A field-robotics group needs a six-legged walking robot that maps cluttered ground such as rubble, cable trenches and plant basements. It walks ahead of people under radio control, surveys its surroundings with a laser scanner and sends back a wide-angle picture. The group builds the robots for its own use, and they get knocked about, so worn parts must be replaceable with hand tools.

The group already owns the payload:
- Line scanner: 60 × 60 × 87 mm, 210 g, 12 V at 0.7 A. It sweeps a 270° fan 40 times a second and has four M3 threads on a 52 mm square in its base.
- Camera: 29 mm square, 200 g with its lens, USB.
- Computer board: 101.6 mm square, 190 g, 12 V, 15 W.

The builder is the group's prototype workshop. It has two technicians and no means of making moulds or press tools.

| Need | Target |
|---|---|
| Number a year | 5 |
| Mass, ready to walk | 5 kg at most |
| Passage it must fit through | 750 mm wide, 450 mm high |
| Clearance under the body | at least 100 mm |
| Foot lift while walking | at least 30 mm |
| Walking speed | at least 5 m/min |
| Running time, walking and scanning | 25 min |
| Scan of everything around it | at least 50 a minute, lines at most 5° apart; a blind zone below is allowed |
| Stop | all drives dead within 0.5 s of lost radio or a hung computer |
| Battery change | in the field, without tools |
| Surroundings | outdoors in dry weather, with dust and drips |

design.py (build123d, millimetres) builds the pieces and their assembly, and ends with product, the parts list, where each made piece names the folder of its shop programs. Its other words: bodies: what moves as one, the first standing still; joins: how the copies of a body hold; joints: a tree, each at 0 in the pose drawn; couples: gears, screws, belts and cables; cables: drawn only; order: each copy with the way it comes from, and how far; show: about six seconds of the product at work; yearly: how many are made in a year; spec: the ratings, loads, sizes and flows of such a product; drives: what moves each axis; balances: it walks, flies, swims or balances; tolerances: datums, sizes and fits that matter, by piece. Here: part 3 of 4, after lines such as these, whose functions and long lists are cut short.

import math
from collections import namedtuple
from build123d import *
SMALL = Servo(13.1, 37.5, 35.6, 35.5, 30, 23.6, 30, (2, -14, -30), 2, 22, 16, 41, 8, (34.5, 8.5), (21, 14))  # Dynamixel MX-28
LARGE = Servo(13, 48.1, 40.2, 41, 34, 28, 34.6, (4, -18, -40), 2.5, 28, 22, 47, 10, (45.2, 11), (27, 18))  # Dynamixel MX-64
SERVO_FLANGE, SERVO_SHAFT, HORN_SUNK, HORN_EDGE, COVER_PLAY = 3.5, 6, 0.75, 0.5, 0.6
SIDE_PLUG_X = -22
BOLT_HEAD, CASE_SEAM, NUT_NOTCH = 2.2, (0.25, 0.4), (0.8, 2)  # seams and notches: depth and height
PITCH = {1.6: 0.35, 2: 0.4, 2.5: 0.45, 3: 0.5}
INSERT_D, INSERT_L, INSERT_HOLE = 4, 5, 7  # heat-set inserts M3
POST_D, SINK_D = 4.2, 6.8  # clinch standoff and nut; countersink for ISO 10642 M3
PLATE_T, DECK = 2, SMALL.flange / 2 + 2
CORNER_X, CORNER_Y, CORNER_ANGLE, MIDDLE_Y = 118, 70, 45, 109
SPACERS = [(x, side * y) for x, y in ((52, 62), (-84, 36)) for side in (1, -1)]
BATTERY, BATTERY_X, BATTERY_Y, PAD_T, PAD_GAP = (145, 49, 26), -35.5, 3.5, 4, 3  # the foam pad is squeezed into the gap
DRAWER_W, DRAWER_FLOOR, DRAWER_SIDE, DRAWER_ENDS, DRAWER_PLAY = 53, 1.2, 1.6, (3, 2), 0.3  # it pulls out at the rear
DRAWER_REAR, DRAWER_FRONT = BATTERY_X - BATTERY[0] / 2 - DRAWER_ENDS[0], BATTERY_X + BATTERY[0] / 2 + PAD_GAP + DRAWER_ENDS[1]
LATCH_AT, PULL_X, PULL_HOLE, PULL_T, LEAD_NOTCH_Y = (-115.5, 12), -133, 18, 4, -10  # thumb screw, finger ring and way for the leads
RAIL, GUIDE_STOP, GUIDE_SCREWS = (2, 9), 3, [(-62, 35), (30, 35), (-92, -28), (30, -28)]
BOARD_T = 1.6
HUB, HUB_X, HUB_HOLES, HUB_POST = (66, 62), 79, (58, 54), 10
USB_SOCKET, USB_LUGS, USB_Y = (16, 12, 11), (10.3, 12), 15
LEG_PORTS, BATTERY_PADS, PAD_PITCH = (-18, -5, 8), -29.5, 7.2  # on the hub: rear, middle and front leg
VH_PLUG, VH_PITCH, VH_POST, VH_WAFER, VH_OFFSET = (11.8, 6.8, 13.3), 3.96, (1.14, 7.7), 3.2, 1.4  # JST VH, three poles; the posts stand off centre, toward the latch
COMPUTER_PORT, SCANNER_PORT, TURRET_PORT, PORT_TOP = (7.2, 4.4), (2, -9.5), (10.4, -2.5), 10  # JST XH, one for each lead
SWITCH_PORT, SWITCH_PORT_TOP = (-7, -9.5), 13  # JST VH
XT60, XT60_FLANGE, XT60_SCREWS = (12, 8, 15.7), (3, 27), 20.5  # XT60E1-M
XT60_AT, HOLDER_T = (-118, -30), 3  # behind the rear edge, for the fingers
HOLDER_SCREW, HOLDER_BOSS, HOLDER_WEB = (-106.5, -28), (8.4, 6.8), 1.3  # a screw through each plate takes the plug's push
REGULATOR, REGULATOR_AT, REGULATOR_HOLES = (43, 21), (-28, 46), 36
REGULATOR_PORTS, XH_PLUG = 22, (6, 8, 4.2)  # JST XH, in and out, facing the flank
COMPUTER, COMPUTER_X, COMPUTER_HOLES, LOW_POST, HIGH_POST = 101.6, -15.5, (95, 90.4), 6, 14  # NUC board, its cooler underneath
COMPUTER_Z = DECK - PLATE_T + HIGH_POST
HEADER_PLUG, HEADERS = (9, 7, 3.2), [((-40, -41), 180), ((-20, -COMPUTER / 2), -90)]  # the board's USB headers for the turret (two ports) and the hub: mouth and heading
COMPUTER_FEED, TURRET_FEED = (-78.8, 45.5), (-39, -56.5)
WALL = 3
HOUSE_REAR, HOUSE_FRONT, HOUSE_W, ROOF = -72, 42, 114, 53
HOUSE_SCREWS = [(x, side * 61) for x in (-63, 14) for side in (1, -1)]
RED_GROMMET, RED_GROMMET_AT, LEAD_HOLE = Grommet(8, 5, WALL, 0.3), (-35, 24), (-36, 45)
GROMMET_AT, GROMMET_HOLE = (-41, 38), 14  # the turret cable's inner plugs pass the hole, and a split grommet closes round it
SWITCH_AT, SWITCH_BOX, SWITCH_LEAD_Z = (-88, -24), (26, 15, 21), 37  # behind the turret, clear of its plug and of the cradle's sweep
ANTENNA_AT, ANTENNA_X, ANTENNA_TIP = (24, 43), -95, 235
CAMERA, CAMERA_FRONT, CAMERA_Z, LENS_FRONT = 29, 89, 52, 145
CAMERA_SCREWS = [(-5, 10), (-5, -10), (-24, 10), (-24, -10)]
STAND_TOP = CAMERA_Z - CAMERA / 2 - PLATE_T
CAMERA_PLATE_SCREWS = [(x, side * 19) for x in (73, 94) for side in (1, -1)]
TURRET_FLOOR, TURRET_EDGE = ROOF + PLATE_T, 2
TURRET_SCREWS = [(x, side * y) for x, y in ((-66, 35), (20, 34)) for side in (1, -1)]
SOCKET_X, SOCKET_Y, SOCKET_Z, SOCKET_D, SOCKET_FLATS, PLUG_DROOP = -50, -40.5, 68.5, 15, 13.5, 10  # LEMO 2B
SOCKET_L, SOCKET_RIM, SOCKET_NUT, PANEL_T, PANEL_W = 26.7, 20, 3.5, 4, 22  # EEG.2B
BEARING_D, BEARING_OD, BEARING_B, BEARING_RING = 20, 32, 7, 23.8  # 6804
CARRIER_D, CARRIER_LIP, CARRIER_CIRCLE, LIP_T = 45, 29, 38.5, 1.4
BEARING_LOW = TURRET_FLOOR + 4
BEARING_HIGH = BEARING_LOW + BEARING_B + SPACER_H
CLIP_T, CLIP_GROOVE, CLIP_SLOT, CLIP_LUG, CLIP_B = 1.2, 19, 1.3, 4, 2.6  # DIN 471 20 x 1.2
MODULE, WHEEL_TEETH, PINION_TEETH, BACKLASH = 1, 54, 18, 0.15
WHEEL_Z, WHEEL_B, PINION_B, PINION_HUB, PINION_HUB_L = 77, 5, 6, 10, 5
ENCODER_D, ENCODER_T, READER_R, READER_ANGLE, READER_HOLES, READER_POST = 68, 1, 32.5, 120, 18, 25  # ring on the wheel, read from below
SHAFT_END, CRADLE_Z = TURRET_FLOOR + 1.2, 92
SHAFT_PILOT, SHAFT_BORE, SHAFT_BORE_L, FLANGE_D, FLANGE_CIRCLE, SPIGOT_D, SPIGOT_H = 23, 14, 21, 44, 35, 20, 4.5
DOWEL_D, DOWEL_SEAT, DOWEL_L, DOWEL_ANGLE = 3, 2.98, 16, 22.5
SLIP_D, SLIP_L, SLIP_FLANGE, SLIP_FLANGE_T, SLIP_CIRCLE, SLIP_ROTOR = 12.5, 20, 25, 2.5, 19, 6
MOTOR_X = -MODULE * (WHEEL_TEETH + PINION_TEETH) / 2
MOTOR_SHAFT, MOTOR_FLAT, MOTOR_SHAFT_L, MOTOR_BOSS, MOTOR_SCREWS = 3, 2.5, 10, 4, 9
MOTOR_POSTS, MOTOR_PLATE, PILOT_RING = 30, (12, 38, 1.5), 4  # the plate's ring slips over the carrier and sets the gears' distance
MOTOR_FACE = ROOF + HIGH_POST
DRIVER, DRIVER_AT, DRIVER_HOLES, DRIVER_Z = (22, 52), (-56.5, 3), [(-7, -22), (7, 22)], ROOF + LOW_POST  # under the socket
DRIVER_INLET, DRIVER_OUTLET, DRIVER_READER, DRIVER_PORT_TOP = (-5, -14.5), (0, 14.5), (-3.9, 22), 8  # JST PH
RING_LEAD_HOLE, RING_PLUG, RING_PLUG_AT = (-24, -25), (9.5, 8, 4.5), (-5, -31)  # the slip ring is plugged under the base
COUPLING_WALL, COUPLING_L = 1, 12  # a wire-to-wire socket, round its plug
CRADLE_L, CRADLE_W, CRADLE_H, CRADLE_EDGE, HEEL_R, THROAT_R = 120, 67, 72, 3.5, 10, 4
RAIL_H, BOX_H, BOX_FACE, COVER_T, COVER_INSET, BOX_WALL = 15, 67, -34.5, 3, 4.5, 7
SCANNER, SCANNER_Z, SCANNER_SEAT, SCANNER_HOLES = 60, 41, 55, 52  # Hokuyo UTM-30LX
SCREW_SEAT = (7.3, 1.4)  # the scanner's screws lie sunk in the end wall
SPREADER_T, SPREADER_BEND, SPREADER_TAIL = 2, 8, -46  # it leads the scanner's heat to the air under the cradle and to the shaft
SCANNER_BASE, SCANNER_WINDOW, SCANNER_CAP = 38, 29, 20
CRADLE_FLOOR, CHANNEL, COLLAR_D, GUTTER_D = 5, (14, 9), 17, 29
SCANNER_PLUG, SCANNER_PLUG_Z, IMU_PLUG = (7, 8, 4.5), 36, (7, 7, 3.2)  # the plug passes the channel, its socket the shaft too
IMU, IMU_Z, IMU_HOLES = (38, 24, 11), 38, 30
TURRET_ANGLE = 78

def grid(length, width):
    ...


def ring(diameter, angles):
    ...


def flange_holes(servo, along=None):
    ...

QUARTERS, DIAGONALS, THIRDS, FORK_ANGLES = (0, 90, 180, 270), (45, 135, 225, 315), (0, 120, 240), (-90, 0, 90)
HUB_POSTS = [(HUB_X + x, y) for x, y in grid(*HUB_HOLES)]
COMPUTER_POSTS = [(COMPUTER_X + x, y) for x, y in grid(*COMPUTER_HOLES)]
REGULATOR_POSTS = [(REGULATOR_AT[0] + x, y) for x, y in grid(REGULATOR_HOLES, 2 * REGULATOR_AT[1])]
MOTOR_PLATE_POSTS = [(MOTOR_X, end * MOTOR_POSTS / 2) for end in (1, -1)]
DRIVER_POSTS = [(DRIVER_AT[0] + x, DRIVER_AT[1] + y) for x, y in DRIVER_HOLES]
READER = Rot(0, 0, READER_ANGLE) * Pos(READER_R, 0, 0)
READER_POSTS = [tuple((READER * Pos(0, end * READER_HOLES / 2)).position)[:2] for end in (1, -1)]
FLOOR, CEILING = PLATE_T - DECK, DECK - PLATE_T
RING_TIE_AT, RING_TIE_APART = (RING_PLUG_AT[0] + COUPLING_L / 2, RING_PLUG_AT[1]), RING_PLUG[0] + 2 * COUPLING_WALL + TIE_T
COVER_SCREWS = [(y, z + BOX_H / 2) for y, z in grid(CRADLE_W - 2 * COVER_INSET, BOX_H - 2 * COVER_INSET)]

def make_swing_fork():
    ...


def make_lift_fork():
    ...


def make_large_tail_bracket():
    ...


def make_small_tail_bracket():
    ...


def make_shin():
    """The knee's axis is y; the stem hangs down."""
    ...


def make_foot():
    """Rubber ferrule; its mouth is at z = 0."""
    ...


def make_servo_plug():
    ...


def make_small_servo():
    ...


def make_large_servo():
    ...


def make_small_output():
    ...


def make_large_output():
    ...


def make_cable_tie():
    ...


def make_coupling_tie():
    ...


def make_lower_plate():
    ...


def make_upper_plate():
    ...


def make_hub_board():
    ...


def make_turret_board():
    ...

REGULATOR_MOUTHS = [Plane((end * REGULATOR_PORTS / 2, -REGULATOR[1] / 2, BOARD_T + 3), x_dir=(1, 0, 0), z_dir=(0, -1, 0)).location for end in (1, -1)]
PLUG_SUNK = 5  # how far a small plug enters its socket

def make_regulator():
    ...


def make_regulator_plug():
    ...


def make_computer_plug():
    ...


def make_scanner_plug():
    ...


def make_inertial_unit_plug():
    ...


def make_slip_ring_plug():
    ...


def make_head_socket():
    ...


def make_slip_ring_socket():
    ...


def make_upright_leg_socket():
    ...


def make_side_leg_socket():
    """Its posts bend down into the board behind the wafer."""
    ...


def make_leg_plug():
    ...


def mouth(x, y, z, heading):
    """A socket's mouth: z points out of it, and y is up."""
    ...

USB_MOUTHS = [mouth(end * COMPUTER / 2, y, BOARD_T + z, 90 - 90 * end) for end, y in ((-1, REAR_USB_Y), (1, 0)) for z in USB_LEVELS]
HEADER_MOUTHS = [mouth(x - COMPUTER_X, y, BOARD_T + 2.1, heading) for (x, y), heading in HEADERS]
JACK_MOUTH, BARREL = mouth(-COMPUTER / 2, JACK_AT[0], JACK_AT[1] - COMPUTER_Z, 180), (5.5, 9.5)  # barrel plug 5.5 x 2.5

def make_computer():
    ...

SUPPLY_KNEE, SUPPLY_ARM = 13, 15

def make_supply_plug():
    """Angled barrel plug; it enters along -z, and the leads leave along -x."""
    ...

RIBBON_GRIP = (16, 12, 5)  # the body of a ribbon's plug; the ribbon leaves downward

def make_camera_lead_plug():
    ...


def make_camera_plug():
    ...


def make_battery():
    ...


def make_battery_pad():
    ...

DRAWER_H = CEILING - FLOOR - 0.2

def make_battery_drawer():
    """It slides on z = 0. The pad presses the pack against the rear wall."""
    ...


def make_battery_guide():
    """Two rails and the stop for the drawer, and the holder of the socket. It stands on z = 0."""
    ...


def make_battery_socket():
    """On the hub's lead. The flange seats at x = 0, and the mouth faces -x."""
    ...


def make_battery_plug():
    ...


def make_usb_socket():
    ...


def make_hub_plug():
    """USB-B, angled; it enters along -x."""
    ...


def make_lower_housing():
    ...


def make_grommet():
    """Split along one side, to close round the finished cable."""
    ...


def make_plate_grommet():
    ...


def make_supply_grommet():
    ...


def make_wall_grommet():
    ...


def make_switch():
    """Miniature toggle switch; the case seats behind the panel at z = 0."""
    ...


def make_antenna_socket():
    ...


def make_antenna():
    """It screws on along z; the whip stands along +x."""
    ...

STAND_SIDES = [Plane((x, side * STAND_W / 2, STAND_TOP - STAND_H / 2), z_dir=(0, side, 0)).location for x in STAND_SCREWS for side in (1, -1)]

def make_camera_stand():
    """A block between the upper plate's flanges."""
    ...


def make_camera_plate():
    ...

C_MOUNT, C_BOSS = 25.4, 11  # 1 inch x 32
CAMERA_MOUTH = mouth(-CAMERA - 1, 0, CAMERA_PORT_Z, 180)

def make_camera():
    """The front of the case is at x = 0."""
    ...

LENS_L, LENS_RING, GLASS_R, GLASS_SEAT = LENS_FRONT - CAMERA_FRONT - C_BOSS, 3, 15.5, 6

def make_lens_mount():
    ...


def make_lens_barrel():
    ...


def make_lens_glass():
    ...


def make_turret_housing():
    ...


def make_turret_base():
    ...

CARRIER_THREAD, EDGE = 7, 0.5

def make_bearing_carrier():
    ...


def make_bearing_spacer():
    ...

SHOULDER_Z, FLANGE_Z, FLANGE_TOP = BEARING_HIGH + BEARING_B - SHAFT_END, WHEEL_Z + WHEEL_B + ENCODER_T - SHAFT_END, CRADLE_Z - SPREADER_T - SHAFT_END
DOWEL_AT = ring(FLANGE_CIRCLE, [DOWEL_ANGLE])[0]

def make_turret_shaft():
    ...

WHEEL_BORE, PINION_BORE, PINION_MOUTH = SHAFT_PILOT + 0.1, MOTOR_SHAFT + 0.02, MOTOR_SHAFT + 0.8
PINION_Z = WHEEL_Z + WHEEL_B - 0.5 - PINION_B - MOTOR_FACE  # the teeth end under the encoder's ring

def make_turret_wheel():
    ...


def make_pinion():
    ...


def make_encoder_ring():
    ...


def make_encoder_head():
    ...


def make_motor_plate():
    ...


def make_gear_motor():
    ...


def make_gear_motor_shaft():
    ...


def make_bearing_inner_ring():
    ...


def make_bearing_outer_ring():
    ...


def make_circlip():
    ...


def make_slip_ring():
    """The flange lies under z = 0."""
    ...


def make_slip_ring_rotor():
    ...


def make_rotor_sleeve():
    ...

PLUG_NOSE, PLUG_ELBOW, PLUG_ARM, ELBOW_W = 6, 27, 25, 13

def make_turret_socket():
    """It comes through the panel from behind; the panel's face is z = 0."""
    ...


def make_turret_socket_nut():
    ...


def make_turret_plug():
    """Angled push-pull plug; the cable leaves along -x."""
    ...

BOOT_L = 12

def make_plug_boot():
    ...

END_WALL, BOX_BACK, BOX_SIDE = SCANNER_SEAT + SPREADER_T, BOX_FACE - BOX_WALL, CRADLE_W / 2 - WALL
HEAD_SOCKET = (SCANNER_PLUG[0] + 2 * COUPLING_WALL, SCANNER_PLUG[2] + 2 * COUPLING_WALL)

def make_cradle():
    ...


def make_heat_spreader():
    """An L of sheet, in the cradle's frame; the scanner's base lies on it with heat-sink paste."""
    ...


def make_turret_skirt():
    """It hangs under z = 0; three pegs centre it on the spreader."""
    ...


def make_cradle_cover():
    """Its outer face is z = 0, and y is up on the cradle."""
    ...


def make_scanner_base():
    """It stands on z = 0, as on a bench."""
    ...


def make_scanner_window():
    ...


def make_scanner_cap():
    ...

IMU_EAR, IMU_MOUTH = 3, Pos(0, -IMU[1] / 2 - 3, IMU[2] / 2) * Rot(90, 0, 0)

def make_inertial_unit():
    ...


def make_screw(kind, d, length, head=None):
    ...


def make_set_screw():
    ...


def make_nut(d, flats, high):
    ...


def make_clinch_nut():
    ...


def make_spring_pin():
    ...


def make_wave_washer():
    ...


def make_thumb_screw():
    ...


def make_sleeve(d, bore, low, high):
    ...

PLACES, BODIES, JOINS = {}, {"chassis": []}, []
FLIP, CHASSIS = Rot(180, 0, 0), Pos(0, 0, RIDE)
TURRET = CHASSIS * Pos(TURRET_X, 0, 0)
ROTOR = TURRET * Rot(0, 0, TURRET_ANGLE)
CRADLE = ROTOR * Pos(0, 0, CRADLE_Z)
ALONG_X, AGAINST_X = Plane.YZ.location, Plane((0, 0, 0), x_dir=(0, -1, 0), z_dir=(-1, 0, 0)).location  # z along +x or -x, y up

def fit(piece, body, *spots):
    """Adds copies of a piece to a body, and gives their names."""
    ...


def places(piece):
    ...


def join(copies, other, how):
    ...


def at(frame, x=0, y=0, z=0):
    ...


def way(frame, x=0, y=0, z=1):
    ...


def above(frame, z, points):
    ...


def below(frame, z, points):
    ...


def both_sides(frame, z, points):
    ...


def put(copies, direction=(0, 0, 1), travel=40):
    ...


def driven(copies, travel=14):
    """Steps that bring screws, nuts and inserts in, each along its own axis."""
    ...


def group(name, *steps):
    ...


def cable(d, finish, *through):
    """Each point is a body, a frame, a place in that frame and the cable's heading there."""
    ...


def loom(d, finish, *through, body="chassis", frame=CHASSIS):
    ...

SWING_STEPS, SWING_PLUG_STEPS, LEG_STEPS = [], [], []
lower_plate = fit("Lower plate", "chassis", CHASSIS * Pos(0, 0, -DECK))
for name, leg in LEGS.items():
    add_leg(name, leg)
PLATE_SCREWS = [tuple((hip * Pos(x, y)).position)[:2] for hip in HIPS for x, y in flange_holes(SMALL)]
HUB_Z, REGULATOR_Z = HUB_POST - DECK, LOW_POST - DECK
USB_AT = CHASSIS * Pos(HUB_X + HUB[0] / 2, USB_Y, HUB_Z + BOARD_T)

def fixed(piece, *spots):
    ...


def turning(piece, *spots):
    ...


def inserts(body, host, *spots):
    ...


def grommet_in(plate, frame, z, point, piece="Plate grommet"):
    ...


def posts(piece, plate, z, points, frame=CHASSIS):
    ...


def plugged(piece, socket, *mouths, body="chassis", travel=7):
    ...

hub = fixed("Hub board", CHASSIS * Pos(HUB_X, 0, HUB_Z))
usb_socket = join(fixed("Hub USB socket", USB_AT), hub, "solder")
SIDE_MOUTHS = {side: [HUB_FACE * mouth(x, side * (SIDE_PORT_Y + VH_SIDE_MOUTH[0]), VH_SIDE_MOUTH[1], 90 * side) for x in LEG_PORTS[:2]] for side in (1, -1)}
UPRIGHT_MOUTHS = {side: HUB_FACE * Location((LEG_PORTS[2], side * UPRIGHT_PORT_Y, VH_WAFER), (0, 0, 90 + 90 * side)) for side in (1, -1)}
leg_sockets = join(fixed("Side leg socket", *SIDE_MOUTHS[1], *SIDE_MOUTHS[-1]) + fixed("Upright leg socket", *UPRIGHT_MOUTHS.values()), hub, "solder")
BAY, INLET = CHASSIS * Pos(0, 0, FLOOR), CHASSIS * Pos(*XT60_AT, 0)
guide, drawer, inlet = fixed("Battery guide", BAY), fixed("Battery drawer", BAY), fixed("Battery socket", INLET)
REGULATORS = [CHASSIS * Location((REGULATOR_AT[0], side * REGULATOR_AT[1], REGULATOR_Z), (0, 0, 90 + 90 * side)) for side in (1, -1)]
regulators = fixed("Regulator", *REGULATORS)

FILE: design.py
BELLY_STEPS = [
    put(lower_plate), posts("Hub standoff", lower_plate, -DECK, HUB_POSTS), posts("Low standoff", lower_plate, -DECK, REGULATOR_POSTS),
    put(fixed("Spacer", *above(CHASSIS, FLOOR, SPACERS))), *driven(fixed("Spacer screw", *below(CHASSIS, -DECK, SPACERS))),
    *SWING_STEPS, *driven(fixed("Plate screw", *below(CHASSIS, -DECK, PLATE_SCREWS))), *SWING_PLUG_STEPS,
    group("hub", put(hub), put(usb_socket), put(leg_sockets)), put(["@hub"]),
    put(regulators),
    *driven(fixed("Board screw", *above(CHASSIS, HUB_Z + BOARD_T, HUB_POSTS), *above(CHASSIS, REGULATOR_Z + BOARD_T, REGULATOR_POSTS))),
    group("guide", put(guide), *inserts("chassis", guide, *below(BAY, 0, GUIDE_SCREWS), *both_sides(CHASSIS, CEILING, [HOLDER_SCREW])),
          {"put": inlet, "path": [[HOLDER_T + 0.5, 0, 0], [0, -20, 0]]},
          *driven(fixed("Socket screw", *above(INLET * AGAINST_X, HOLDER_T, ring(XT60_SCREWS, (90, 270)))))),
    put(["@guide"]), *driven(fixed("Guide screw", *below(CHASSIS, -DECK, [*GUIDE_SCREWS, HOLDER_SCREW]))),
    *[step for port in leg_sockets for step in plugged("Leg plug", [port], PLACES[port], travel=VH_POST[1] + 0.3)]]
BATTERY_STEPS = [
    *[{"put": join(fixed("Regulator plug", frame * spot), [module], "press"), "path": [[0, 6 * side, 0], [-12, 0, 0], [0, 20 * side, 0]]}  # from the flank, behind the middle leg
      for module, frame, side in zip(regulators, REGULATORS, (1, -1)) for spot in REGULATOR_MOUTHS[::-side]],
    group("drawer", put(drawer), *inserts("chassis", drawer, BAY * Pos(*LATCH_AT, DRAWER_H)),
          put(join(fixed("Battery pad", BAY * Pos(DRAWER_FRONT - DRAWER_ENDS[1], BATTERY_Y, DRAWER_FLOOR + BATTERY[2] / 2) * AGAINST_X), drawer, "glue")),
          put(fixed("Battery", BAY * Pos(BATTERY_X, BATTERY_Y, DRAWER_FLOOR)))),
    put(["@drawer"], (-1, 0, 0), 170), *driven(fixed("Thumb screw", CHASSIS * Pos(*LATCH_AT, DECK))),
    put(join(fixed("Battery plug", INLET), inlet, "press"), (-1, 0, 0), 9)]

base, carrier = fixed("Turret base", TURRET * Pos(0, 0, ROOF)), fixed("Bearing carrier", TURRET * Pos(0, 0, TURRET_FLOOR))
shaft, slip_rotor = turning("Turret shaft", ROTOR * Pos(0, 0, SHAFT_END)), turning("Slip ring rotor", ROTOR * Pos(0, 0, ROOF))
low_bearing, high_bearing = [fixed("Bearing outer ring", TURRET * Pos(0, 0, z)) + join(turning("Bearing inner ring", ROTOR * Pos(0, 0, z)), shaft, "press") for z in (BEARING_LOW, BEARING_HIGH)]
MOTOR = TURRET * Pos(MOTOR_X, 0, MOTOR_FACE)
PINION = MOTOR * Rot(0, 0, 180 / PINION_TEETH + (180 - TURRET_ANGLE) * WHEEL_TEETH / PINION_TEETH)
motor = fixed("Gear motor", MOTOR * Rot(0, 0, 90)) + fit("Gear motor shaft", "pinion", PINION)
PANEL = TURRET * Plane((SOCKET_X, SOCKET_Y, SOCKET_Z), x_dir=(1, 0, 0), z_dir=(0, -1, 0)).location
PLUG = PANEL * Rot(0, 0, PLUG_DROOP)
turret_housing, socket = fixed("Turret housing", TURRET * Pos(0, 0, TURRET_FLOOR)), fixed("Turret socket", PANEL)
RING_MOUTH = TURRET * mouth(*RING_PLUG_AT, ROOF - RING_PLUG[2] / 2 - COUPLING_WALL, 180)
ring_socket = fixed("Slip ring socket", RING_MOUTH)
TURRET_STEPS = group(
    "turret drive", put(base), posts("High standoff", base, ROOF, MOTOR_PLATE_POSTS, TURRET), posts("Low standoff", base, ROOF, DRIVER_POSTS, TURRET),
    put(join(fixed("Encoder standoff", *above(TURRET, ROOF, READER_POSTS)), base, "press"), (0, 0, -1), 27), grommet_in(base, TURRET, ROOF, RING_LEAD_HOLE),
    put(fixed("Turret board", TURRET * Pos(*DRIVER_AT, DRIVER_Z))), put(fixed("Encoder head", TURRET * READER * Pos(0, 0, ROOF + READER_POST))),
    *driven(fixed("Board screw", *above(TURRET, DRIVER_Z + BOARD_T, DRIVER_POSTS), *above(TURRET, ROOF + READER_POST + BOARD_T, READER_POSTS))),
    group("motor", put(fixed("Motor plate", MOTOR)), put(motor, (0, 0, -1), 15), *driven(fixed("Motor screw", *above(MOTOR, MOTOR_PLATE[2], [(0, MOTOR_SCREWS / 2), (0, -MOTOR_SCREWS / 2)]))),
          put(fit("Pinion", "pinion", PINION * Pos(0, 0, PINION_Z)), travel=12),
          *driven(fit("Set screw", "pinion", PINION * Pos(0, MOTOR_FLAT - MOTOR_SHAFT / 2 + 4, PINION_Z - PINION_HUB_L / 2) * Rot(-90, 0, 0)), 8)),
    put(["@motor"], travel=55),

    group("spindle", put(shaft), put(join(turning("Dowel", ROTOR * Pos(*DOWEL_AT, (WHEEL_Z + WHEEL_B + CRADLE_Z - DOWEL_L) / 2)), shaft, "press"), travel=16),
          put(turning("Encoder ring", ROTOR * Pos(0, 0, WHEEL_Z + WHEEL_B)), (0, 0, -1)), put(turning("Turret wheel", ROTOR * Pos(0, 0, WHEEL_Z)), (0, 0, -1)),
          *driven(turning("Wheel screw", *below(ROTOR, WHEEL_Z, ring(FLANGE_CIRCLE, QUARTERS)))),
          put(high_bearing, (0, 0, -1), 22), put(turning("Bearing spacer", ROTOR * Pos(0, 0, BEARING_LOW + BEARING_B)), (0, 0, -1), 15),
          put(carrier, (0, 0, -1), 22),  # each bearing is pressed home by its inner ring alone: the upper one to the shoulder, the lower one to the spacer
          put(fixed("Wave washer", TURRET * Pos(0, 0, BEARING_LOW + BEARING_B)), (0, 0, -1), 15), put(low_bearing, (0, 0, -1), 15),
          put(join(turning("Circlip", ROTOR * Pos(0, 0, BEARING_LOW - CLIP_T)), shaft, "snap"), (0, 0, -1), 10)),
    put(["@spindle"]), *driven(fixed("Carrier screw", *below(TURRET, ROOF, ring(CARRIER_CIRCLE, DIAGONALS)))),
    *driven(fixed("Board screw", *above(TURRET, MOTOR_FACE + MOTOR_PLATE[2], MOTOR_PLATE_POSTS))),
    put(fixed("Slip ring", TURRET * Pos(0, 0, ROOF)) + slip_rotor, (0, 0, -1)), *driven(fixed("Slip ring screw", *below(TURRET, ROOF - SLIP_FLANGE_T, ring(SLIP_CIRCLE, THIRDS)))),
    put(join(join(turning("Rotor sleeve", ROTOR * Pos(0, 0, SHAFT_END + SHAFT_BORE_L + 0.5)), shaft, "press"), slip_rotor, "press"), travel=20),
    put(ring_socket, (0, 0, -1), 10), {"put": join(join(fixed("Coupling tie", TURRET * Pos(*RING_TIE_AT, ROOF) * Rot(0, 180, 0)), base, "tie"), ring_socket, "tie"), "in_place": "threaded"},
    group("turret cover", put(turret_housing), *inserts("chassis", turret_housing, *below(TURRET, TURRET_FLOOR, TURRET_SCREWS)),
          put(socket, (0, 1, 0), 8), *driven(fixed("Turret socket nut", PANEL))),
    put(["@turret cover"], travel=45), *plugged("Slip ring plug", ring_socket, RING_MOUTH, travel=6))

upper_plate, housing, stand = fixed("Upper plate", CHASSIS * Pos(0, 0, CEILING)), fixed("Lower housing", CHASSIS), fixed("Camera stand", CHASSIS)
COMPUTER_AT = CHASSIS * Pos(COMPUTER_X, 0, COMPUTER_Z)
computer = fixed("Computer", COMPUTER_AT)
REAR = CHASSIS * Pos(HOUSE_REAR, 0, 0)
SUPPLY = COMPUTER_AT * JACK_MOUTH * Rot(0, 0, -30)
AERIAL = REAR * Pos(0, *ANTENNA_AT) * Rot(0, -90, 0)
CAMERA_AT = CHASSIS * Pos(CAMERA_FRONT, 0, CAMERA_Z)
LENS, camera = CAMERA_AT * Pos(C_BOSS, 0, 0) * ALONG_X, fixed("Camera", CAMERA_AT)
DECK_STEPS = group(
    "deck", put(upper_plate), posts("High standoff", upper_plate, CEILING, COMPUTER_POSTS), grommet_in(upper_plate, CHASSIS, CEILING, TURRET_FEED),
    grommet_in(upper_plate, CHASSIS, CEILING, COMPUTER_FEED, "Supply grommet"), put(computer),  # the supply lead goes through the bare hole first, and the slit grommet round it
    *driven(fixed("Board screw", *above(CHASSIS, COMPUTER_Z + BOARD_T, COMPUTER_POSTS))), *plugged("Computer plug", computer, *[COMPUTER_AT * spot for spot in HEADER_MOUTHS]),
    group("housing", put(housing), *inserts("chassis", housing, *below(CHASSIS, DECK, HOUSE_SCREWS)),
          put(fixed("Main switch", CHASSIS * Pos(*SWITCH_AT, ROOF - WALL) * Rot(0, 0, 180)), (0, 0, -1), 20), *driven(fixed("Switch nut", CHASSIS * Pos(*SWITCH_AT, ROOF)), 16),
          put(fixed("Antenna socket", AERIAL * Pos(0, 0, -WALL)), (1, 0, 0), 14), *driven(fixed("Antenna socket nut", AERIAL)),
          put(join(fixed("Grommet", REAR * Pos(0, *GROMMET_AT) * AGAINST_X), housing, "snap"), (-1, 0, 0), 10),
          TURRET_STEPS, put(["@turret drive"], travel=25), *driven(fixed("Turret screw", *below(TURRET, ROOF - WALL, TURRET_SCREWS)))),
    put(["@housing"], travel=30), *driven(fixed("Deck screw", *below(CHASSIS, CEILING, HOUSE_SCREWS))),
    put(join(fixed("Wall grommet", CHASSIS * Pos(HOUSE_FRONT - WALL, *RED_GROMMET_AT) * ALONG_X), housing, "snap"), (1, 0, 0), 6),
    *plugged("Camera lead plug", computer, COMPUTER_AT * USB_MOUTHS[-1], travel=11),
    group("camera stand", put(stand), *inserts("chassis", stand, *[CHASSIS * side for side in STAND_SIDES], *above(CHASSIS, STAND_TOP, CAMERA_PLATE_SCREWS)),
          group("camera", put(fixed("Camera plate", CHASSIS * Pos(0, 0, STAND_TOP))), put(camera), *driven(fixed("Camera screw", *below(CAMERA_AT, STAND_TOP - CAMERA_Z, CAMERA_SCREWS)))),
          put(["@camera"]), *driven(fixed("Camera screw", *above(CHASSIS, STAND_TOP + PLATE_T, CAMERA_PLATE_SCREWS)))),
    put(["@camera stand"], (1, 0, 0), 60), *driven(fixed("Camera screw", *[CHASSIS * side * Pos(0, 0, PLATE_T) for side in STAND_SIDES])),
    *plugged("Camera plug", camera, CAMERA_AT * CAMERA_MOUTH))

cradle = turning("Cradle", CRADLE)
SEAT = CRADLE * Pos(SCANNER_SEAT, 0, SCANNER_Z) * AGAINST_X
IMU_AT = CRADLE * Pos(BOX_BACK, 0, IMU_Z) * AGAINST_X
LID = CRADLE * Pos(-CRADLE_L / 2, 0, 0) * ALONG_X
IMU_SCREWS = [(IMU_HOLES / 2, 0), (-IMU_HOLES / 2, 0)]
COUPLING = CRADLE * Pos(BOX_BACK - HEAD_SOCKET[0] / 2, BOX_SIDE - HEAD_SOCKET[1] / 2, SCANNER_PLUG_Z)
head_socket, imu, spreader = join(turning("Head socket", COUPLING), cradle, "snap"), turning("Inertial unit", IMU_AT), turning("Heat spreader", CRADLE)
HEAD_STEPS = [
    group("spreader", put(spreader), put(join(turning("Turret skirt", CRADLE * Pos(0, 0, -SPREADER_T)), spreader, "glue"), (0, 0, -1), 5)), put(["@spreader"], travel=15),
    group("cradle", put(cradle), *inserts("turret", cradle, *below(LID, COVER_T, COVER_SCREWS), *above(IMU_AT, 0, IMU_SCREWS)),
          put(imu, way(IMU_AT), 25), *driven(turning("Inertial unit screw", *above(IMU_AT, IMU_EAR, IMU_SCREWS)), 22)),
    put(["@cradle"], travel=75), *driven(turning("Cradle screw", *above(CRADLE, CRADLE_FLOOR, ring(FLANGE_CIRCLE, DIAGONALS))), 25),
    put(head_socket, way(IMU_AT), 20), *plugged("Inertial unit plug", imu, IMU_AT * IMU_MOUTH, body="turret"),
    put(turning("Scanner", SEAT) + turning("Scanner window", SEAT * Pos(0, 0, SCANNER_BASE)) + turning("Scanner cap", SEAT * Pos(0, 0, SCANNER_BASE + SCANNER_WINDOW)), travel=70),
    *driven(turning("Scanner screw", *below(SEAT, SCANNER_SEAT - CRADLE_L / 2 + SCREW_SEAT[1], grid(SCANNER_HOLES, SCANNER_HOLES)))),
    *plugged("Scanner plug", head_socket, COUPLING, body="turret"), put(turning("Cradle cover", LID), way(IMU_AT), 10), *driven(turning("Cover screw", *below(LID, 0, COVER_SCREWS))),
    put(fixed("Lens mount", LENS) + fixed("Lens barrel", LENS) + fixed("Lens glass", LENS * Pos(0, 0, LENS_L - GLASS_SEAT)), (1, 0, 0), 20),
    put(fixed("Antenna", AERIAL * Pos(0, 0, 3)), (-1, 0, 0), 12),
    put(join(fixed("Turret plug", PLUG), socket, "press") + fixed("Turret plug boot", PLUG * Pos(-PLUG_ARM, 0, PLUG_ELBOW) * Rot(0, -90, 0)), way(PANEL), 15),
    put(join(fixed("Hub plug", USB_AT * Pos(0, 0, USB_SOCKET[2] / 2)), usb_socket, "press"), (1, 0, 0), 12),
    *plugged("Supply plug", computer, SUPPLY, travel=11)]

ORDER = [*BELLY_STEPS, DECK_STEPS, put(["@deck"], travel=30),
         *driven(fixed("Plate screw", *above(CHASSIS, DECK, PLATE_SCREWS))), *driven(fixed("Spacer screw", *above(CHASSIS, DECK, SPACERS))),
         *driven(fixed("Guide screw", CHASSIS * Pos(*HOLDER_SCREW, DECK))), *LEG_STEPS, *HEAD_STEPS, *BATTERY_STEPS]


def copies(piece, shape):
    return [spot * shape for spot in places(piece)]


if __name__ == "__main__":
    m2x5, m25x6, clinch_nut = make_screw("cap", 2, 5), make_screw("cap", 2.5, 6), make_clinch_nut()
    m3x6, m3x8, m3x10 = [make_screw("button", 3, length) for length in (6, 8, 10)]
    case_bolt = make_screw("cap", 2.5, 20, (4.4, BOLT_HEAD, 2))
    assembly = Compound(children=[
        *copies("Lower plate", make_lower_plate()),  # Lower plate
        *copies("Upper plate", make_upper_plate()),  # Upper plate
        *copies("Swing fork", make_swing_fork()),  # Swing fork
        *copies("Lift fork", make_lift_fork()),  # Lift fork
        *copies("Large tail bracket", make_large_tail_bracket()),  # Large tail bracket
        *copies("Small tail bracket", make_small_tail_bracket()),  # Small tail bracket
        *copies("Shin", make_shin()),  # Shin
        *copies("Foot", make_foot()),  # Foot
        *copies("Small servo", make_small_servo()),  # Small servo
        *copies("Small servo output", make_small_output()),  # Small servo output
        *copies("Small servo case bolt", case_bolt),  # Small servo case bolt
        *copies("Large servo", make_large_servo()),  # Large servo
        *copies("Large servo output", make_large_output()),  # Large servo output
        *copies("Large servo case bolt", case_bolt),  # Large servo case bolt
        *copies("Servo plug", make_servo_plug()),  # Servo plug
        *copies("Cable tie", make_cable_tie()),  # Cable tie
        *copies("Horn screw", make_screw("cap", 2.5, 6, (SMALL.hub, 4.5, 2))),  # Horn screw
        *copies("Plate screw", m2x5),  # Plate screw
        *copies("Swing horn screw", m2x5),  # Swing horn screw
        *copies("Small flange screw", m2x5),  # Small flange screw
        *copies("Shin screw", m2x5),  # Shin screw
        *copies("Tail screw", make_screw("button", 2.5, 5)),  # Tail screw
        *copies("Tail nut", clinch_nut),  # Tail nut
        *copies("Lift horn screw", m25x6),  # Lift horn screw
        *copies("Large flange screw", make_screw("cap", 2.5, 5)),  # Large flange screw
        *copies("Fork screw", m25x6),  # Fork screw
        *copies("Fork nut", clinch_nut),  # Fork nut
        *copies("Spring pin", make_spring_pin()),  # Spring pin
        *copies("Spacer", make_nut(3, 5.5, SMALL.flange)),  # Spacer
        *copies("Spacer screw", m3x8),  # Spacer screw
        *copies("Hub standoff", make_sleeve(POST_D, 3, 0, HUB_POST)),  # Hub standoff
        *copies("Low standoff", make_sleeve(POST_D, 3, 0, LOW_POST)),  # Low standoff
        *copies("High standoff", make_sleeve(POST_D, 3, 0, HIGH_POST)),  # High standoff
        *copies("Board screw", m3x6),  # Board screw
        *copies("Hub board", make_hub_board()),  # Hub board
        *copies("Hub USB socket", make_usb_socket()),  # Hub USB socket
        *copies("Hub plug", make_hub_plug()),  # Hub plug
        *copies("Side leg socket", make_side_leg_socket()),  # Side leg socket
        *copies("Upright leg socket", make_upright_leg_socket()),  # Upright leg socket
        *copies("Leg plug", make_leg_plug()),  # Leg plug
        *copies("Regulator", make_regulator()),  # Regulator
        *copies("Regulator plug", make_regulator_plug()),  # Regulator plug
        *copies("Battery", make_battery()),  # Battery
        *copies("Battery pad", make_battery_pad()),  # Battery pad
        *copies("Battery drawer", make_battery_drawer()),  # Battery drawer
        *copies("Thumb screw", make_thumb_screw()),  # Thumb screw
        *copies("Battery guide", make_battery_guide()),  # Battery guide
        *copies("Guide screw", m3x6),  # Guide screw
        *copies("Battery plug", make_battery_plug()),  # Battery plug
        *copies("Battery socket", make_battery_socket()),  # Battery socket
        *copies("Socket screw", make_screw("button", 2.5, 6)),  # Socket screw
        *copies("Computer", make_computer()),  # Computer
        *copies("Computer plug", make_computer_plug()),  # Computer plug
        *copies("Supply plug", make_supply_plug()),  # Supply plug
        *copies("Camera lead plug", make_camera_lead_plug()),  # Camera lead plug
        *copies("Camera plug", make_camera_plug()),  # Camera plug
        *copies("Lower housing", make_lower_housing()),  # Lower housing
        *copies("Insert", make_sleeve(INSERT_D, 3, -INSERT_L, 0)),  # Insert
        *copies("Deck screw", m3x8),  # Deck screw
        *copies("Main switch", make_switch()),  # Main switch
        *copies("Switch nut", make_nut(6, 8, 2)),  # Switch nut
        *copies("Grommet", make_grommet()),  # Grommet
        *copies("Plate grommet", make_plate_grommet()),  # Plate grommet
        *copies("Supply grommet", make_supply_grommet()),  # Supply grommet
        *copies("Wall grommet", make_wall_grommet()),  # Wall grommet
        *copies("Antenna socket", make_antenna_socket()),  # Antenna socket
        *copies("Antenna socket nut", make_nut(6.35, 8, 2)),  # Antenna socket nut
        *copies("Antenna", make_antenna()),  # Antenna
        *copies("Camera stand", make_camera_stand()),  # Camera stand
        *copies("Camera plate", make_camera_plate()),  # Camera plate
        *copies("Camera", make_camera()),  # Camera
        *copies("Camera screw", m3x6),  # Camera screw
        *copies("Lens mount", make_lens_mount()),  # Lens mount
        *copies("Lens barrel", make_lens_barrel()),  # Lens barrel
        *copies("Lens glass", make_lens_glass()),  # Lens glass
        *copies("Turret base", make_turret_base()),  # Turret base
        *copies("Turret housing", make_turret_housing()),  # Turret housing
        *copies("Turret screw", m3x10),  # Turret screw
        *copies("Bearing carrier", make_bearing_carrier()),  # Bearing carrier
        *copies("Carrier screw", m3x8),  # Carrier screw
        *copies("Bearing outer ring", make_bearing_outer_ring()),  # Bearing outer ring
        *copies("Bearing inner ring", make_bearing_inner_ring()),  # Bearing inner ring
        *copies("Turret shaft", make_turret_shaft()),  # Turret shaft
        *copies("Bearing spacer", make_bearing_spacer()),  # Bearing spacer
        *copies("Wave washer", make_wave_washer()),  # Wave washer
        *copies("Circlip", make_circlip()),  # Circlip
        *copies("Dowel", make_sleeve(DOWEL_D, 0, 0, DOWEL_L)),  # Dowel
        *copies("Turret wheel", make_turret_wheel()),  # Turret wheel
        *copies("Wheel screw", make_screw("sunk", 3, 12)),  # Wheel screw
        *copies("Encoder ring", make_encoder_ring()),  # Encoder ring
        *copies("Encoder head", make_encoder_head()),  # Encoder head
        *copies("Encoder standoff", make_sleeve(POST_D, 3, 0, READER_POST)),  # Encoder standoff
        *copies("Pinion", make_pinion()),  # Pinion
        *copies("Set screw", make_set_screw()),  # Set screw
        *copies("Gear motor", make_gear_motor()),  # Gear motor
        *copies("Gear motor shaft", make_gear_motor_shaft()),  # Gear motor shaft
        *copies("Motor plate", make_motor_plate()),  # Motor plate
        *copies("Motor screw", make_screw("cap", 1.6, 3)),  # Motor screw
        *copies("Slip ring", make_slip_ring()),  # Slip ring
        *copies("Slip ring rotor", make_slip_ring_rotor()),  # Slip ring rotor
        *copies("Rotor sleeve", make_rotor_sleeve()),  # Rotor sleeve
        *copies("Slip ring socket", make_slip_ring_socket()),  # Slip ring socket
        *copies("Slip ring plug", make_slip_ring_plug()),  # Slip ring plug
        *copies("Coupling tie", make_coupling_tie()),  # Coupling tie
        *copies("Slip ring screw", m2x5),  # Slip ring screw
        *copies("Turret board", make_turret_board()),  # Turret board
        *copies("Turret socket", make_turret_socket()),  # Turret socket
        *copies("Turret socket nut", make_turret_socket_nut()),  # Turret socket nut
        *copies("Turret plug", make_turret_plug()),  # Turret plug
        *copies("Turret plug boot", make_plug_boot()),  # Turret plug boot
        *copies("Cradle", make_cradle()),  # Cradle
        *copies("Heat spreader", make_heat_spreader()),  # Heat spreader
        *copies("Turret skirt", make_turret_skirt()),  # Turret skirt
        *copies("Cradle screw", make_screw("flanged", 3, 12)),  # Cradle screw
        *copies("Cradle cover", make_cradle_cover()),  # Cradle cover
        *copies("Cover screw", make_screw("sunk", 3, 8)),  # Cover screw
        *copies("Head socket", make_head_socket()),  # Head socket
        *copies("Scanner plug", make_scanner_plug()),  # Scanner plug
        *copies("Inertial unit plug", make_inertial_unit_plug()),  # Inertial unit plug
        *copies("Inertial unit", make_inertial_unit()),  # Inertial unit
        *copies("Inertial unit screw", m3x8),  # Inertial unit screw
        *copies("Scanner", make_scanner_base()),  # Scanner
        *copies("Scanner window", make_scanner_window()),  # Scanner window
        *copies("Scanner cap", make_scanner_cap()),  # Scanner cap
        *copies("Scanner screw", make_screw("flanged", 3, 8)),  # Scanner screw
    ])


def made(folder, material, finish, *threads):
    return {"folder": folder, "material": material, "finish": finish, **({"threads": list(threads)} if threads else {})}


def bought(name, material, finish, grams, *threads, **more):
    return {"bought": name, "material": material, "finish": finish, "grams": grams, **({"threads": list(threads)} if threads else {}), **more}


def standard(size, *names):
    return {name: {"bought": size, "finish": "stainless steel"} for name in names}


def thread(d, start, end, pitch=None, male=False):
    return {"male": male, "d": d, "pitch": pitch or PITCH[d], "from": list(start), "to": list(end)}


def tapped(d, points, start, end):
    return [thread(d, (x, y, start), (x, y, end)) for x, y in points]


def servo_pieces(size, servo, name, grams, horn_grams):
    flange, horn = servo.flange / 2, servo.span / 2
    nuts = [t for s in (1, -1) for t in tapped(servo.screw, flange_holes(servo), s * flange, s * (flange - SERVO_FLANGE))]  # nuts in the case's pockets
    holes = [t for s in (1, -1) for t in tapped(servo.screw, ring(servo.circle, QUARTERS + DIAGONALS), s * horn, s * (servo.depth / 2 - HORN_SUNK))]
    centre = [t for s in (1, -1) for t in tapped(2.5, [(0, 0)], s * horn, s * (horn - 8))] if servo is SMALL else []
    return {f"{size} servo": bought(name, "plastic and aluminium case, steel gears", "#17171a plastic", grams, *nuts),
            f"{size} servo output": bought(name, "aluminium", "#c9c4b0 aluminium", horn_grams, *holes, *centre),
            f"{size} servo case bolt": bought(name, "steel", "stainless steel", 1)}


SHEET, BLACK_SHEET, BLACK_PRINT = "aluminium 5052-H32", "black anodised", "#1d1d20 plastic"
SCANNER_NAME = "Hokuyo UTM-30LX laser scanner, 270 degrees, 30 m, 40 Hz, 12 V 0.7 A"
LENS_NAME, MOTOR_NAME = "C-mount wide-angle lens, 3.5 mm", "high-power micro metal gear motor N20, 150:1 gearbox, 12 V 0.75 A, 220 rpm, 0.18 N m at stall, encoder"
SLIP_NAME, PLUG_NAME = "capsule slip ring 12.5 mm, 12 ways, 2 A", "angled push-pull plug LEMO FHG.2B, 12 poles"
PIECES = {
    "Lower plate": made("lower_plate", SHEET, "anodised aluminium"),
    "Upper plate": made("upper_plate", SHEET, "anodised aluminium"),
    "Swing fork": made("swing_fork", SHEET, BLACK_SHEET),
    "Lift fork": made("lift_fork", SHEET, BLACK_SHEET),
    "Large tail bracket": made("large_tail_bracket", SHEET, BLACK_SHEET),
    "Small tail bracket": made("small_tail_bracket", SHEET, BLACK_SHEET),
    "Shin": made("shin", "PA12", "#1f7fe0 plastic"),
    "Lower housing": made("lower_housing", "ASA", BLACK_PRINT),
    "Turret housing": made("turret_housing", "ASA", BLACK_PRINT),
    "Camera stand": made("camera_stand", "ASA", BLACK_PRINT),
    "Battery drawer": made("battery_drawer", "ASA", BLACK_PRINT),
    "Battery guide": made("battery_guide", "PETG", BLACK_PRINT),
    "Cradle": made("cradle", "ASA", BLACK_PRINT),
    "Cradle cover": made("cradle_cover", "ASA", BLACK_PRINT),
    "Turret skirt": made("turret_skirt", "ASA", BLACK_PRINT),
    "Heat spreader": made("heat_spreader", SHEET, BLACK_SHEET),
    "Camera plate": made("camera_plate", SHEET, BLACK_SHEET),
    "Motor plate": made("motor_plate", SHEET, BLACK_SHEET),
    "Turret base": made("turret_base", SHEET, BLACK_SHEET, *tapped(2, ring(SLIP_CIRCLE, THIRDS), 0, PLATE_T)),
    "Bearing carrier": made("bearing_carrier", "aluminium 6061-T6", "aluminium", *tapped(3, ring(CARRIER_CIRCLE, DIAGONALS), 0, CARRIER_THREAD)),
    "Turret shaft": made("turret_shaft", "aluminium 6061-T6", BLACK_SHEET, *tapped(3, ring(FLANGE_CIRCLE, QUARTERS + DIAGONALS), FLANGE_TOP, FLANGE_Z)),
    "Bearing spacer": made("bearing_spacer", "aluminium 6061-T6", "aluminium"),
    "Turret wheel": made("turret_wheel", "acetal (POM)", "white plastic"),
    "Pinion": made("pinion", "brass C360", "brass", thread(3, (0, PINION_HUB / 2, -PINION_HUB_L / 2), (0, PINION_BORE / 2, -PINION_HUB_L / 2))),
    "Hub board": made("hub_board", "FR4", "black"),
    "Turret board": made("turret_board", "FR4", "green"),
    **servo_pieces("Small", SMALL, "Dynamixel MX-28 bus servo with horn, idler and 12-bit absolute encoder, 193:1, 12 V 1.4 A, 2.5 N m", 69, 7),
    **servo_pieces("Large", LARGE, "Dynamixel MX-64AT bus servo with horn, idler and 12-bit absolute encoder, 200:1, 12 V 4.1 A, 6 N m", 127, 12),
    "Horn screw": bought("collared centre screw M2.5 x 6 for the MX-28 horn and idler", "steel", "stainless steel", 1.2, thread(2.5, (0, 0, 0), (0, 0, -6), male=True)),
    "Servo plug": bought("Molex 5264 crimp plug, 3 poles", "PA66", "white plastic", 0.5),
    "Foot": bought("rubber ferrule for 9 mm, 20 mm sole", "rubber", "black rubber", 6),
    **{name: bought("cable tie 2.5 x 100, nylon, 80 N", "PA66", "black plastic", 0.3, flexible=True) for name in ("Cable tie", "Coupling tie")},
    "Spring pin": bought("slotted spring pin ISO 8752 1.5 x 8, heavy duty, 1.58 kN", "spring steel", "blackened spring steel", 0.07, flexible=True),
    "Spacer": bought("hexagon standoff M3 x 30, female-female, 5.5 across flats, aluminium", "aluminium", BLACK_SHEET, 2, *tapped(3, [(0, 0)], 0, 8), *tapped(3, [(0, 0)], SMALL.flange, SMALL.flange - 8)),
    "Battery": bought("lithium polymer battery 3S 11.1 V 5 Ah, 30 C, with protection board, thermistor and XT60 lead", "lithium polymer", "#202024 plastic", 400),
    "Battery pad": bought("self-adhesive foam pad, 43 x 20 x 4", "foam", "black foam", 0.5),
    "Thumb screw": bought("knurled thumb screw M3 x 8, with collar, head 12 x 7.5", "steel", "blackened steel", 3.5, thread(3, (0, 0, 0), (0, 0, -8), male=True)),
    "Battery plug": bought("XT60 plug, female, 30 A, 60 A peak", "PA66", "yellow plastic", 3.5),
    "Battery socket": bought("XT60E1-M flanged panel socket, male, 30 A, 60 A peak", "PA66", "yellow plastic", 5, *[thread(2.5, (0, 0, z), (XT60_FLANGE[0], 0, z)) for z in (XT60_SCREWS / 2, -XT60_SCREWS / 2)]),
    "Regulator": bought("step-up/down regulator module 12 V 3 A", "FR4", "green", 14),
    "Regulator plug": bought("JST XH crimp plug, 2 poles", "PA66", "white plastic", 0.2),
    "Computer": bought("NUC computer board with cooler and Wi-Fi radio card, 12 V 15 W", "FR4", "#1c2a24 plastic", 190),
    "Hub USB socket": bought("USB-B board socket", "steel", "nickel plated", 3),
    "Hub plug": bought("USB-B angled plug, moulded on its lead", "PVC", "#b01c38 plastic", 5),
    "Side leg socket": bought("JST VH side-entry header S3P-VH, 3 poles, 10 A", "PA66", "white plastic", 1),
    "Upright leg socket": bought("JST VH top-entry header B3P-VH, 3 poles, 10 A", "PA66", "white plastic", 0.9),
    "Leg plug": bought("JST VH crimp plug VHR-3N, 3 poles, 10 A", "PA66", "white plastic", 1.2),
    "Computer plug": bought("crimp plug for a USB header, 1.25 mm pitch", "PA66", "white plastic", 0.2),
    "Supply plug": bought("angled barrel plug 5.5 x 2.5, 5 A", "PVC", "black plastic", 5),
    "Camera lead plug": bought("angled USB 3 type A plug for a ribbon lead", "PVC", "black plastic", 3),
    "Camera plug": bought("angled USB 3 Micro-B plug for a ribbon lead", "PVC", "black plastic", 2),
    "Slip ring plug": bought("wire-to-wire crimp plug, 12 poles in two rows, 1.25 mm pitch", "PA66", "white plastic", 0.3),
    "Slip ring socket": bought("wire-to-wire crimp socket, 12 poles in two rows, 1.25 mm pitch", "PA66", "white plastic", 0.6),
    "Scanner plug": bought("wire-to-wire crimp plug, 8 poles in two rows, 1.25 mm pitch", "PA66", "white plastic", 0.2),
    "Head socket": bought("wire-to-wire crimp socket, 8 poles in two rows, 1.25 mm pitch", "PA66", "white plastic", 0.5),
    "Inertial unit plug": bought("crimp plug, 4 poles, 1.25 mm pitch", "PA66", "white plastic", 0.1),
    "Main switch": bought("miniature toggle switch with a 6 mm bush, on-off, 5 A at 28 V DC", "brass", "dark nickel plated", 4, thread(6, (0, 0, 0.5), (0, 0, 9), 0.75, True)),
    "Switch nut": bought("panel nut M6 x 0.75, 8 across flats", "brass", "dark nickel plated", 0.4, thread(6, (0, 0, 0), (0, 0, 2), 0.75)),
    "Grommet": bought("split push-in cable grommet with grip, for 6 mm cable, 14 mm hole, 3 mm panel", "rubber", "black rubber", 1, flexible=True),
    "Plate grommet": bought("rubber grommet for a 16 mm hole, 16 x 12, 2 mm panel", "rubber", "black rubber", 0.9, flexible=True),
    "Supply grommet": bought("slit rubber grommet for a 10 mm hole, 10 x 7, 2 mm panel", "rubber", "black rubber", 0.4, flexible=True),
    "Wall grommet": bought("slit rubber grommet for an 8 mm hole, 8 x 5, 3 mm panel", "rubber", "#b01c38 plastic", 0.4, flexible=True),
    "Antenna socket": bought("RP-SMA bulkhead socket on a coaxial lead", "brass", "gold", 4, thread(6.35, (0, 0, 0), (0, 0, 11), 0.706, True)),
    "Antenna socket nut": bought("panel nut 1/4-36, 8 across flats", "brass", "gold", 0.4, thread(6.35, (0, 0, 0), (0, 0, 2), 0.706)),
    "Antenna": bought("whip antenna 2.4 GHz, 5 dBi, RP-SMA, angled", "TPE", "#1d1d20 plastic", 20, thread(6.35, (0, 0, 0), (0, 0, 5.5), 0.706)),
    "Camera": bought("USB 3 machine vision camera, 29 mm, C-mount, 5 V 3 W", "aluminium", "#1d1d20 paint", 58, *tapped(3, CAMERA_SCREWS, -CAMERA / 2, 5 - CAMERA / 2), thread(C_MOUNT, (C_BOSS, 0, 0), (C_BOSS - 6, 0, 0), 0.794)),
    "Lens mount": bought(LENS_NAME, "brass", "chrome", 12, thread(C_MOUNT, (0, 0, 0), (0, 0, -4), 0.794, True)),
    "Lens barrel": bought(LENS_NAME, "aluminium", "#141416 paint", 110),
    "Lens glass": bought(LENS_NAME, "glass", "#1e1440 paint", 18),
    "Gear motor": bought(MOTOR_NAME, "steel", "zinc steel", 10.5, *tapped(1.6, [(MOTOR_SCREWS / 2, 0), (-MOTOR_SCREWS / 2, 0)], 0, -1.5)),
    "Gear motor shaft": bought(MOTOR_NAME, "steel", "steel", 1.5),
    "Bearing outer ring": {"bought": "BEARING 6804"},
    "Bearing inner ring": {"bought": "BEARING 6804"},
    "Wave washer": bought("wave spring washer for a 32 mm bearing seat, 31.6 x 26.4 x 0.4, 50 N", "spring steel", "blackened spring steel", 0.74, flexible=True),
    "Encoder ring": bought("axial magnetic encoder ring 68 x 23, bolt circle 35, with reference mark", "stainless steel 430", "stainless steel", 20),
    "Encoder head": bought("magnetic encoder read head, 5 V 0.15 W, quadrature and index, 0.02 degrees", "FR4", "green", 1.5),
    "Circlip": bought("shaft circlip DIN 471 20 x 1.2, groove 19 x 1.3", "spring steel", "blackened spring steel", 1.3),
    "Slip ring": bought(SLIP_NAME, "plastic", "black plastic", 9),
    "Slip ring rotor": bought(SLIP_NAME, "plastic", "black plastic", 3),
    "Rotor sleeve": bought("silicone tube 5.8 x 13, 6 long, slit", "silicone", "white rubber", 0.7),
    "Turret socket": bought("push-pull socket LEMO EEG.2B for mounting from behind the panel, 12 poles", "brass", "chrome", 20, thread(SOCKET_D, (0, 0, -PANEL_T), (0, 0, SOCKET_NUT), 1, True)),
    "Turret socket nut": bought("slotted round panel nut M15 x 1, LEMO GEG.2B", "brass", "chrome", 3, thread(SOCKET_D, (0, 0, 0), (0, 0, SOCKET_NUT), 1)),
    "Turret plug": bought(PLUG_NAME, "brass", "chrome", 42),
    "Turret plug boot": bought(PLUG_NAME, "TPU", "black rubber", 1),
    "Scanner": bought(SCANNER_NAME, "aluminium", "#202023 paint", 150, *tapped(3, grid(SCANNER_HOLES, SCANNER_HOLES), 0, 6)),
    "Scanner window": bought(SCANNER_NAME, "PC", "#100c18 plastic", 30),
    "Scanner cap": bought(SCANNER_NAME, "PC", "#17171a plastic", 30),
    "Inertial unit": bought("inertial sensor unit, 5 V 0.5 W, USB", "aluminium", BLACK_SHEET, 17),
    "Dowel": {"bought": f"ISO2338 {DOWEL_D}x{DOWEL_L}"},
    "Insert": {"bought": f"INSERT M3x{INSERT_L}"},
    "Hub standoff": {"bought": f"STANDOFF M3x{HUB_POST}"},
    "Low standoff": {"bought": f"STANDOFF M3x{LOW_POST}"},
    "High standoff": {"bought": f"STANDOFF M3x{HIGH_POST}"},
    "Encoder standoff": {"bought": f"STANDOFF M3x{READER_POST}"},
    **{name: {"bought": "CLINCH M2.5"} for name in ("Fork nut", "Tail nut")},

    # Thread lock cracks ASA: screws that enter an insert go in dry, and those of cradle and scanner have a nylon patch and take 0.3 N m. The others get medium thread lock.
    **{name: bought(f"flanged button head screw ISO 7380-2 M3 x {length}, with nylon patch", "stainless steel 304", "stainless steel", grams, thread(3, (0, 0, 0), (0, 0, -length), male=True))
       for name, length, grams in (("Cradle screw", 12, 0.9), ("Scanner screw", 8, 0.7))},
    **standard("ISO4762 M1.6x3", "Motor screw"),
    **standard("ISO4762 M2x5", "Plate screw", "Swing horn screw", "Small flange screw", "Shin screw", "Slip ring screw"),
    **standard("ISO4762 M2.5x5", "Large flange screw"),
    **standard("ISO4762 M2.5x6", "Lift horn screw", "Fork screw"),
    **standard("ISO7380 M2.5x5", "Tail screw"),
    **standard("ISO7380 M2.5x6", "Socket screw"),
    **standard("ISO7380 M3x6", "Board screw", "Camera screw", "Guide screw"),
    **standard("ISO7380 M3x8", "Spacer screw", "Deck screw", "Carrier screw", "Inertial unit screw"),
    **standard("ISO7380 M3x10", "Turret screw"),
    "Cover screw": {"bought": "ISO10642 M3x8", "finish": "blackened steel"},
    **standard("ISO10642 M3x12", "Wheel screw"),
    **standard("ISO4026 M3x4", "Set screw"),
}

HUB_TOP, LOOSE_END = HUB_Z + BOARD_T, XH_PLUG[1] - PLUG_SUNK
RISE, SINK, AHEAD, ASTERN = (0, 0, 1), (0, 0, -1), (1, 0, 0), (-1, 0, 0)


def hub_port(spot, height=PORT_TOP):
    return HUB_X + spot[0], spot[1], HUB_TOP + height


def terminal(side, end):
    """The lead's end at a regulator's input (end = 1) or output, and its heading out of the plug."""
    return (REGULATOR_AT[0] + end * REGULATOR_PORTS / 2, side * (REGULATOR_AT[1] + REGULATOR[1] / 2 + LOOSE_END), REGULATOR_Z + BOARD_T + 3), (0, side, 0)


def regulator_feed(side, *from_hub):
    way_in = [((57, 33, 11), (-0.8, 1, 0)), ((8, 50, 10), (-1, 0.3, 0)), ((-3, 62, 7), (-0.3, 1, -0.6)), ((-10, 68.5, -3), (-1, 0, -0.7))]
    return loom(2.2, "red plastic", *from_hub, *[((x, side * y, z), (u, side * v, w)) for (x, y, z), (u, v, w) in way_in], (terminal(side, 1)[0], (0, -side, 0)))


def leg_feeds(side):
    """From the hub's three plugs on one side to the swing servos."""
    rear, middle, front = [(at(CHASSIS.inverse() * port, 0, -VH_OFFSET, VH_PLUG[2]), way(port)) for port in (*SIDE_MOUTHS[1], UPRIGHT_MOUTHS[1])]
    corner = (Location((CORNER_X, CORNER_Y, 0), (0, 0, CORNER_ANGLE)) * Pos(SIDE_PLUG_X, 16.5, 2)).position
    ways = [[front, ((78, 14.5, 21), (-1, -0.45, 0)), ((65.5, 21.5, 15.5), (-0.15, 1, -0.7)), ((67.5, 38, 8.5), (0.1, 1, -0.15)), ((71, 57, 4), (0.2, 1, -0.2)), ((82, 69, 2), (1, 0.05, 0)), (tuple(corner), (1, -0.7, 0))],
            [middle, ((60, 51, -1), (-1, 0.1, 0)), ((14, 54, 1), (-1, 0.2, 0)), ((-16, 62, 2), (-1, 0.2, 0)), ((-29, 75, 2), (0, 1, 0)), ((-16.5, MIDDLE_Y + SIDE_PLUG_X, 2), AHEAD)],
            [rear, ((50, 47, 0), (-1, 0, 0.15)), ((0, 44, 5), ASTERN), ((-52, 45, 5), (-1, 0.2, 0)), ((-71, 61, 3), (-0.7, 1, 0)), ((-corner.X, corner.Y, corner.Z), (-1, -0.6, 0))]]
    return [loom(3, "black rubber", *[((x, side * y, z), (u, side * v, w)) for (x, y, z), (u, v, w) in points]) for points in ways]


def battery_leads(pole, finish):
    """One pole: from the battery's rear end to the plug, and from the socket to the hub."""
    (x, y), z, tail = XT60_AT, pole * PAD_PITCH / 2, BATTERY_X - BATTERY[0] / 2
    back, bend = x - HOLDER_T - XT60[1], (LEAD_NOTCH_Y - y) / 2
    return [loom(3.5, finish, ((tail, LEAD_NOTCH_Y, z), ASTERN), ((back, LEAD_NOTCH_Y, z), ASTERN), ((back - bend, y + bend, z), (0, -1, 0)), ((back, y, z), AHEAD)),
            loom(3.5, finish, ((x - HOLDER_T + XT60[0], y, z), AHEAD), ((15, y, z), AHEAD), ((39, y, z + 5), (1, 0.2, 0.35)), ((49.5, -14 + 4 * pole, 8 + 2.5 * pole), (0, 1, 0)),
                 (hub_port((BATTERY_PADS, pole * PAD_PITCH / 2), 0), SINK))]


def driver_port(spot, along=0):
    return DRIVER_AT[0] + spot[0] + along, DRIVER_AT[1] + spot[1], DRIVER_Z + BOARD_T + DRIVER_PORT_TOP


def to_slip_ring(pin):
    """Through the turret's base, and in a loop to the slip ring's plug."""
    x, y, z = at(TURRET.inverse() * RING_MOUTH, z=RING_PLUG[1] - PLUG_SUNK)
    return [((-33, -24 - pin, 62), (1, -0.3, 0)), ((RING_LEAD_HOLE[0], RING_LEAD_HOLE[1] - pin, ROOF + PLATE_T / 2), SINK), ((-28, -19 - pin, 44), (-0.2, 1, -0.6)),
            ((-22, -12 - pin, 40 + pin), AHEAD), ((-17 - pin, -21, 43), (0, -1, 0.5)), ((x, y + pin, z), AHEAD)]


SOCKET_BACK = SOCKET_Y + SOCKET_L - SOCKET_NUT
BOOT_END, GROMMET_END = (-PLUG_ARM - BOOT_L, 0, PLUG_ELBOW), (HOUSE_REAR + 8, *GROMMET_AT)
HEADER_END, RIBBON_END = (0, 0, HEADER_PLUG[1] - PLUG_SUNK), -0.75 * RIBBON_GRIP[1]
RING_TOP, (COUPLING_X, COUPLING_Y, _) = ROOF + SLIP_L + 11 - CRADLE_Z, at(CRADLE.inverse() * COUPLING)
IMU_LEAD_END = at(CRADLE.inverse() * IMU_AT * IMU_MOUTH, z=IMU_PLUG[1] - PLUG_SUNK)
BODY_CABLES = [
    *battery_leads(1, "red rubber"), *battery_leads(-1, "black rubber"), *leg_feeds(1), *leg_feeds(-1),
    # main switch: threaded through both walls and then soldered; it stays with the housing, and its plug comes off the hub
    loom(4, "black rubber", ((SWITCH_AT[0] + 5, SWITCH_AT[1], SWITCH_LEAD_Z), AHEAD), ((HOUSE_REAR + 6, SWITCH_AT[1], SWITCH_LEAD_Z), AHEAD), ((-10, -33, 37), (1, -0.1, 0)), ((18, -35, 38), (1, 0, 0.15)),
         ((HOUSE_FRONT - WALL / 2, *LEAD_HOLE), (1, 0.05, 0.35)), ((66, -33, 54), (1, 0.05, -0.1)),
         ((92, -31, 38), (1, 0.05, -0.8)), ((111, -31, 24), (1, 0, -0.5)), ((124, -17, 17), (0, 1, -0.1)), ((111, -2, 20), (-0.9, 0.1, 0.3)), ((85, -4, 21), (-1, -0.25, 0)), (hub_port(SWITCH_PORT, SWITCH_PORT_TOP), (-0.1, 0, -1))),
    # regulators; beside the right one's leads run the turret motor's supply and the servo bus
    regulator_feed(1, (hub_port(COMPUTER_PORT), (-0.2, 0, 1)), ((77, 9, 12), (-1, 0.6, 0)), ((64, 18, 10.5), (-0.6, 1, 0))),
    regulator_feed(-1, (hub_port(SCANNER_PORT), (0, -0.3, 1)), ((74, -17, 10.5), (-1, -0.6, -0.1)), ((64, -22, 9), (-0.8, -0.8, 0))),
    *[cable(1.6, finish, *[("chassis", CHASSIS, *point) for point in (
        terminal(1, -1), ((-46, 66 + apart, -6.4 + apart), ASTERN), ((-66, 52 + apart, -3), (-1, -0.5, 0.2)), ((COMPUTER_FEED[0], COMPUTER_FEED[1] + apart, DECK - PLATE_T / 2), RISE), ((COMPUTER_FEED[0], 63 + 2 * apart, 37), (0, 0.1, 1)))],
            ("chassis", SUPPLY, (-SUPPLY_ARM, apart, SUPPLY_KNEE), AHEAD)) for apart, finish in ((0.9, "yellow plastic"), (-0.9, "red plastic"))],
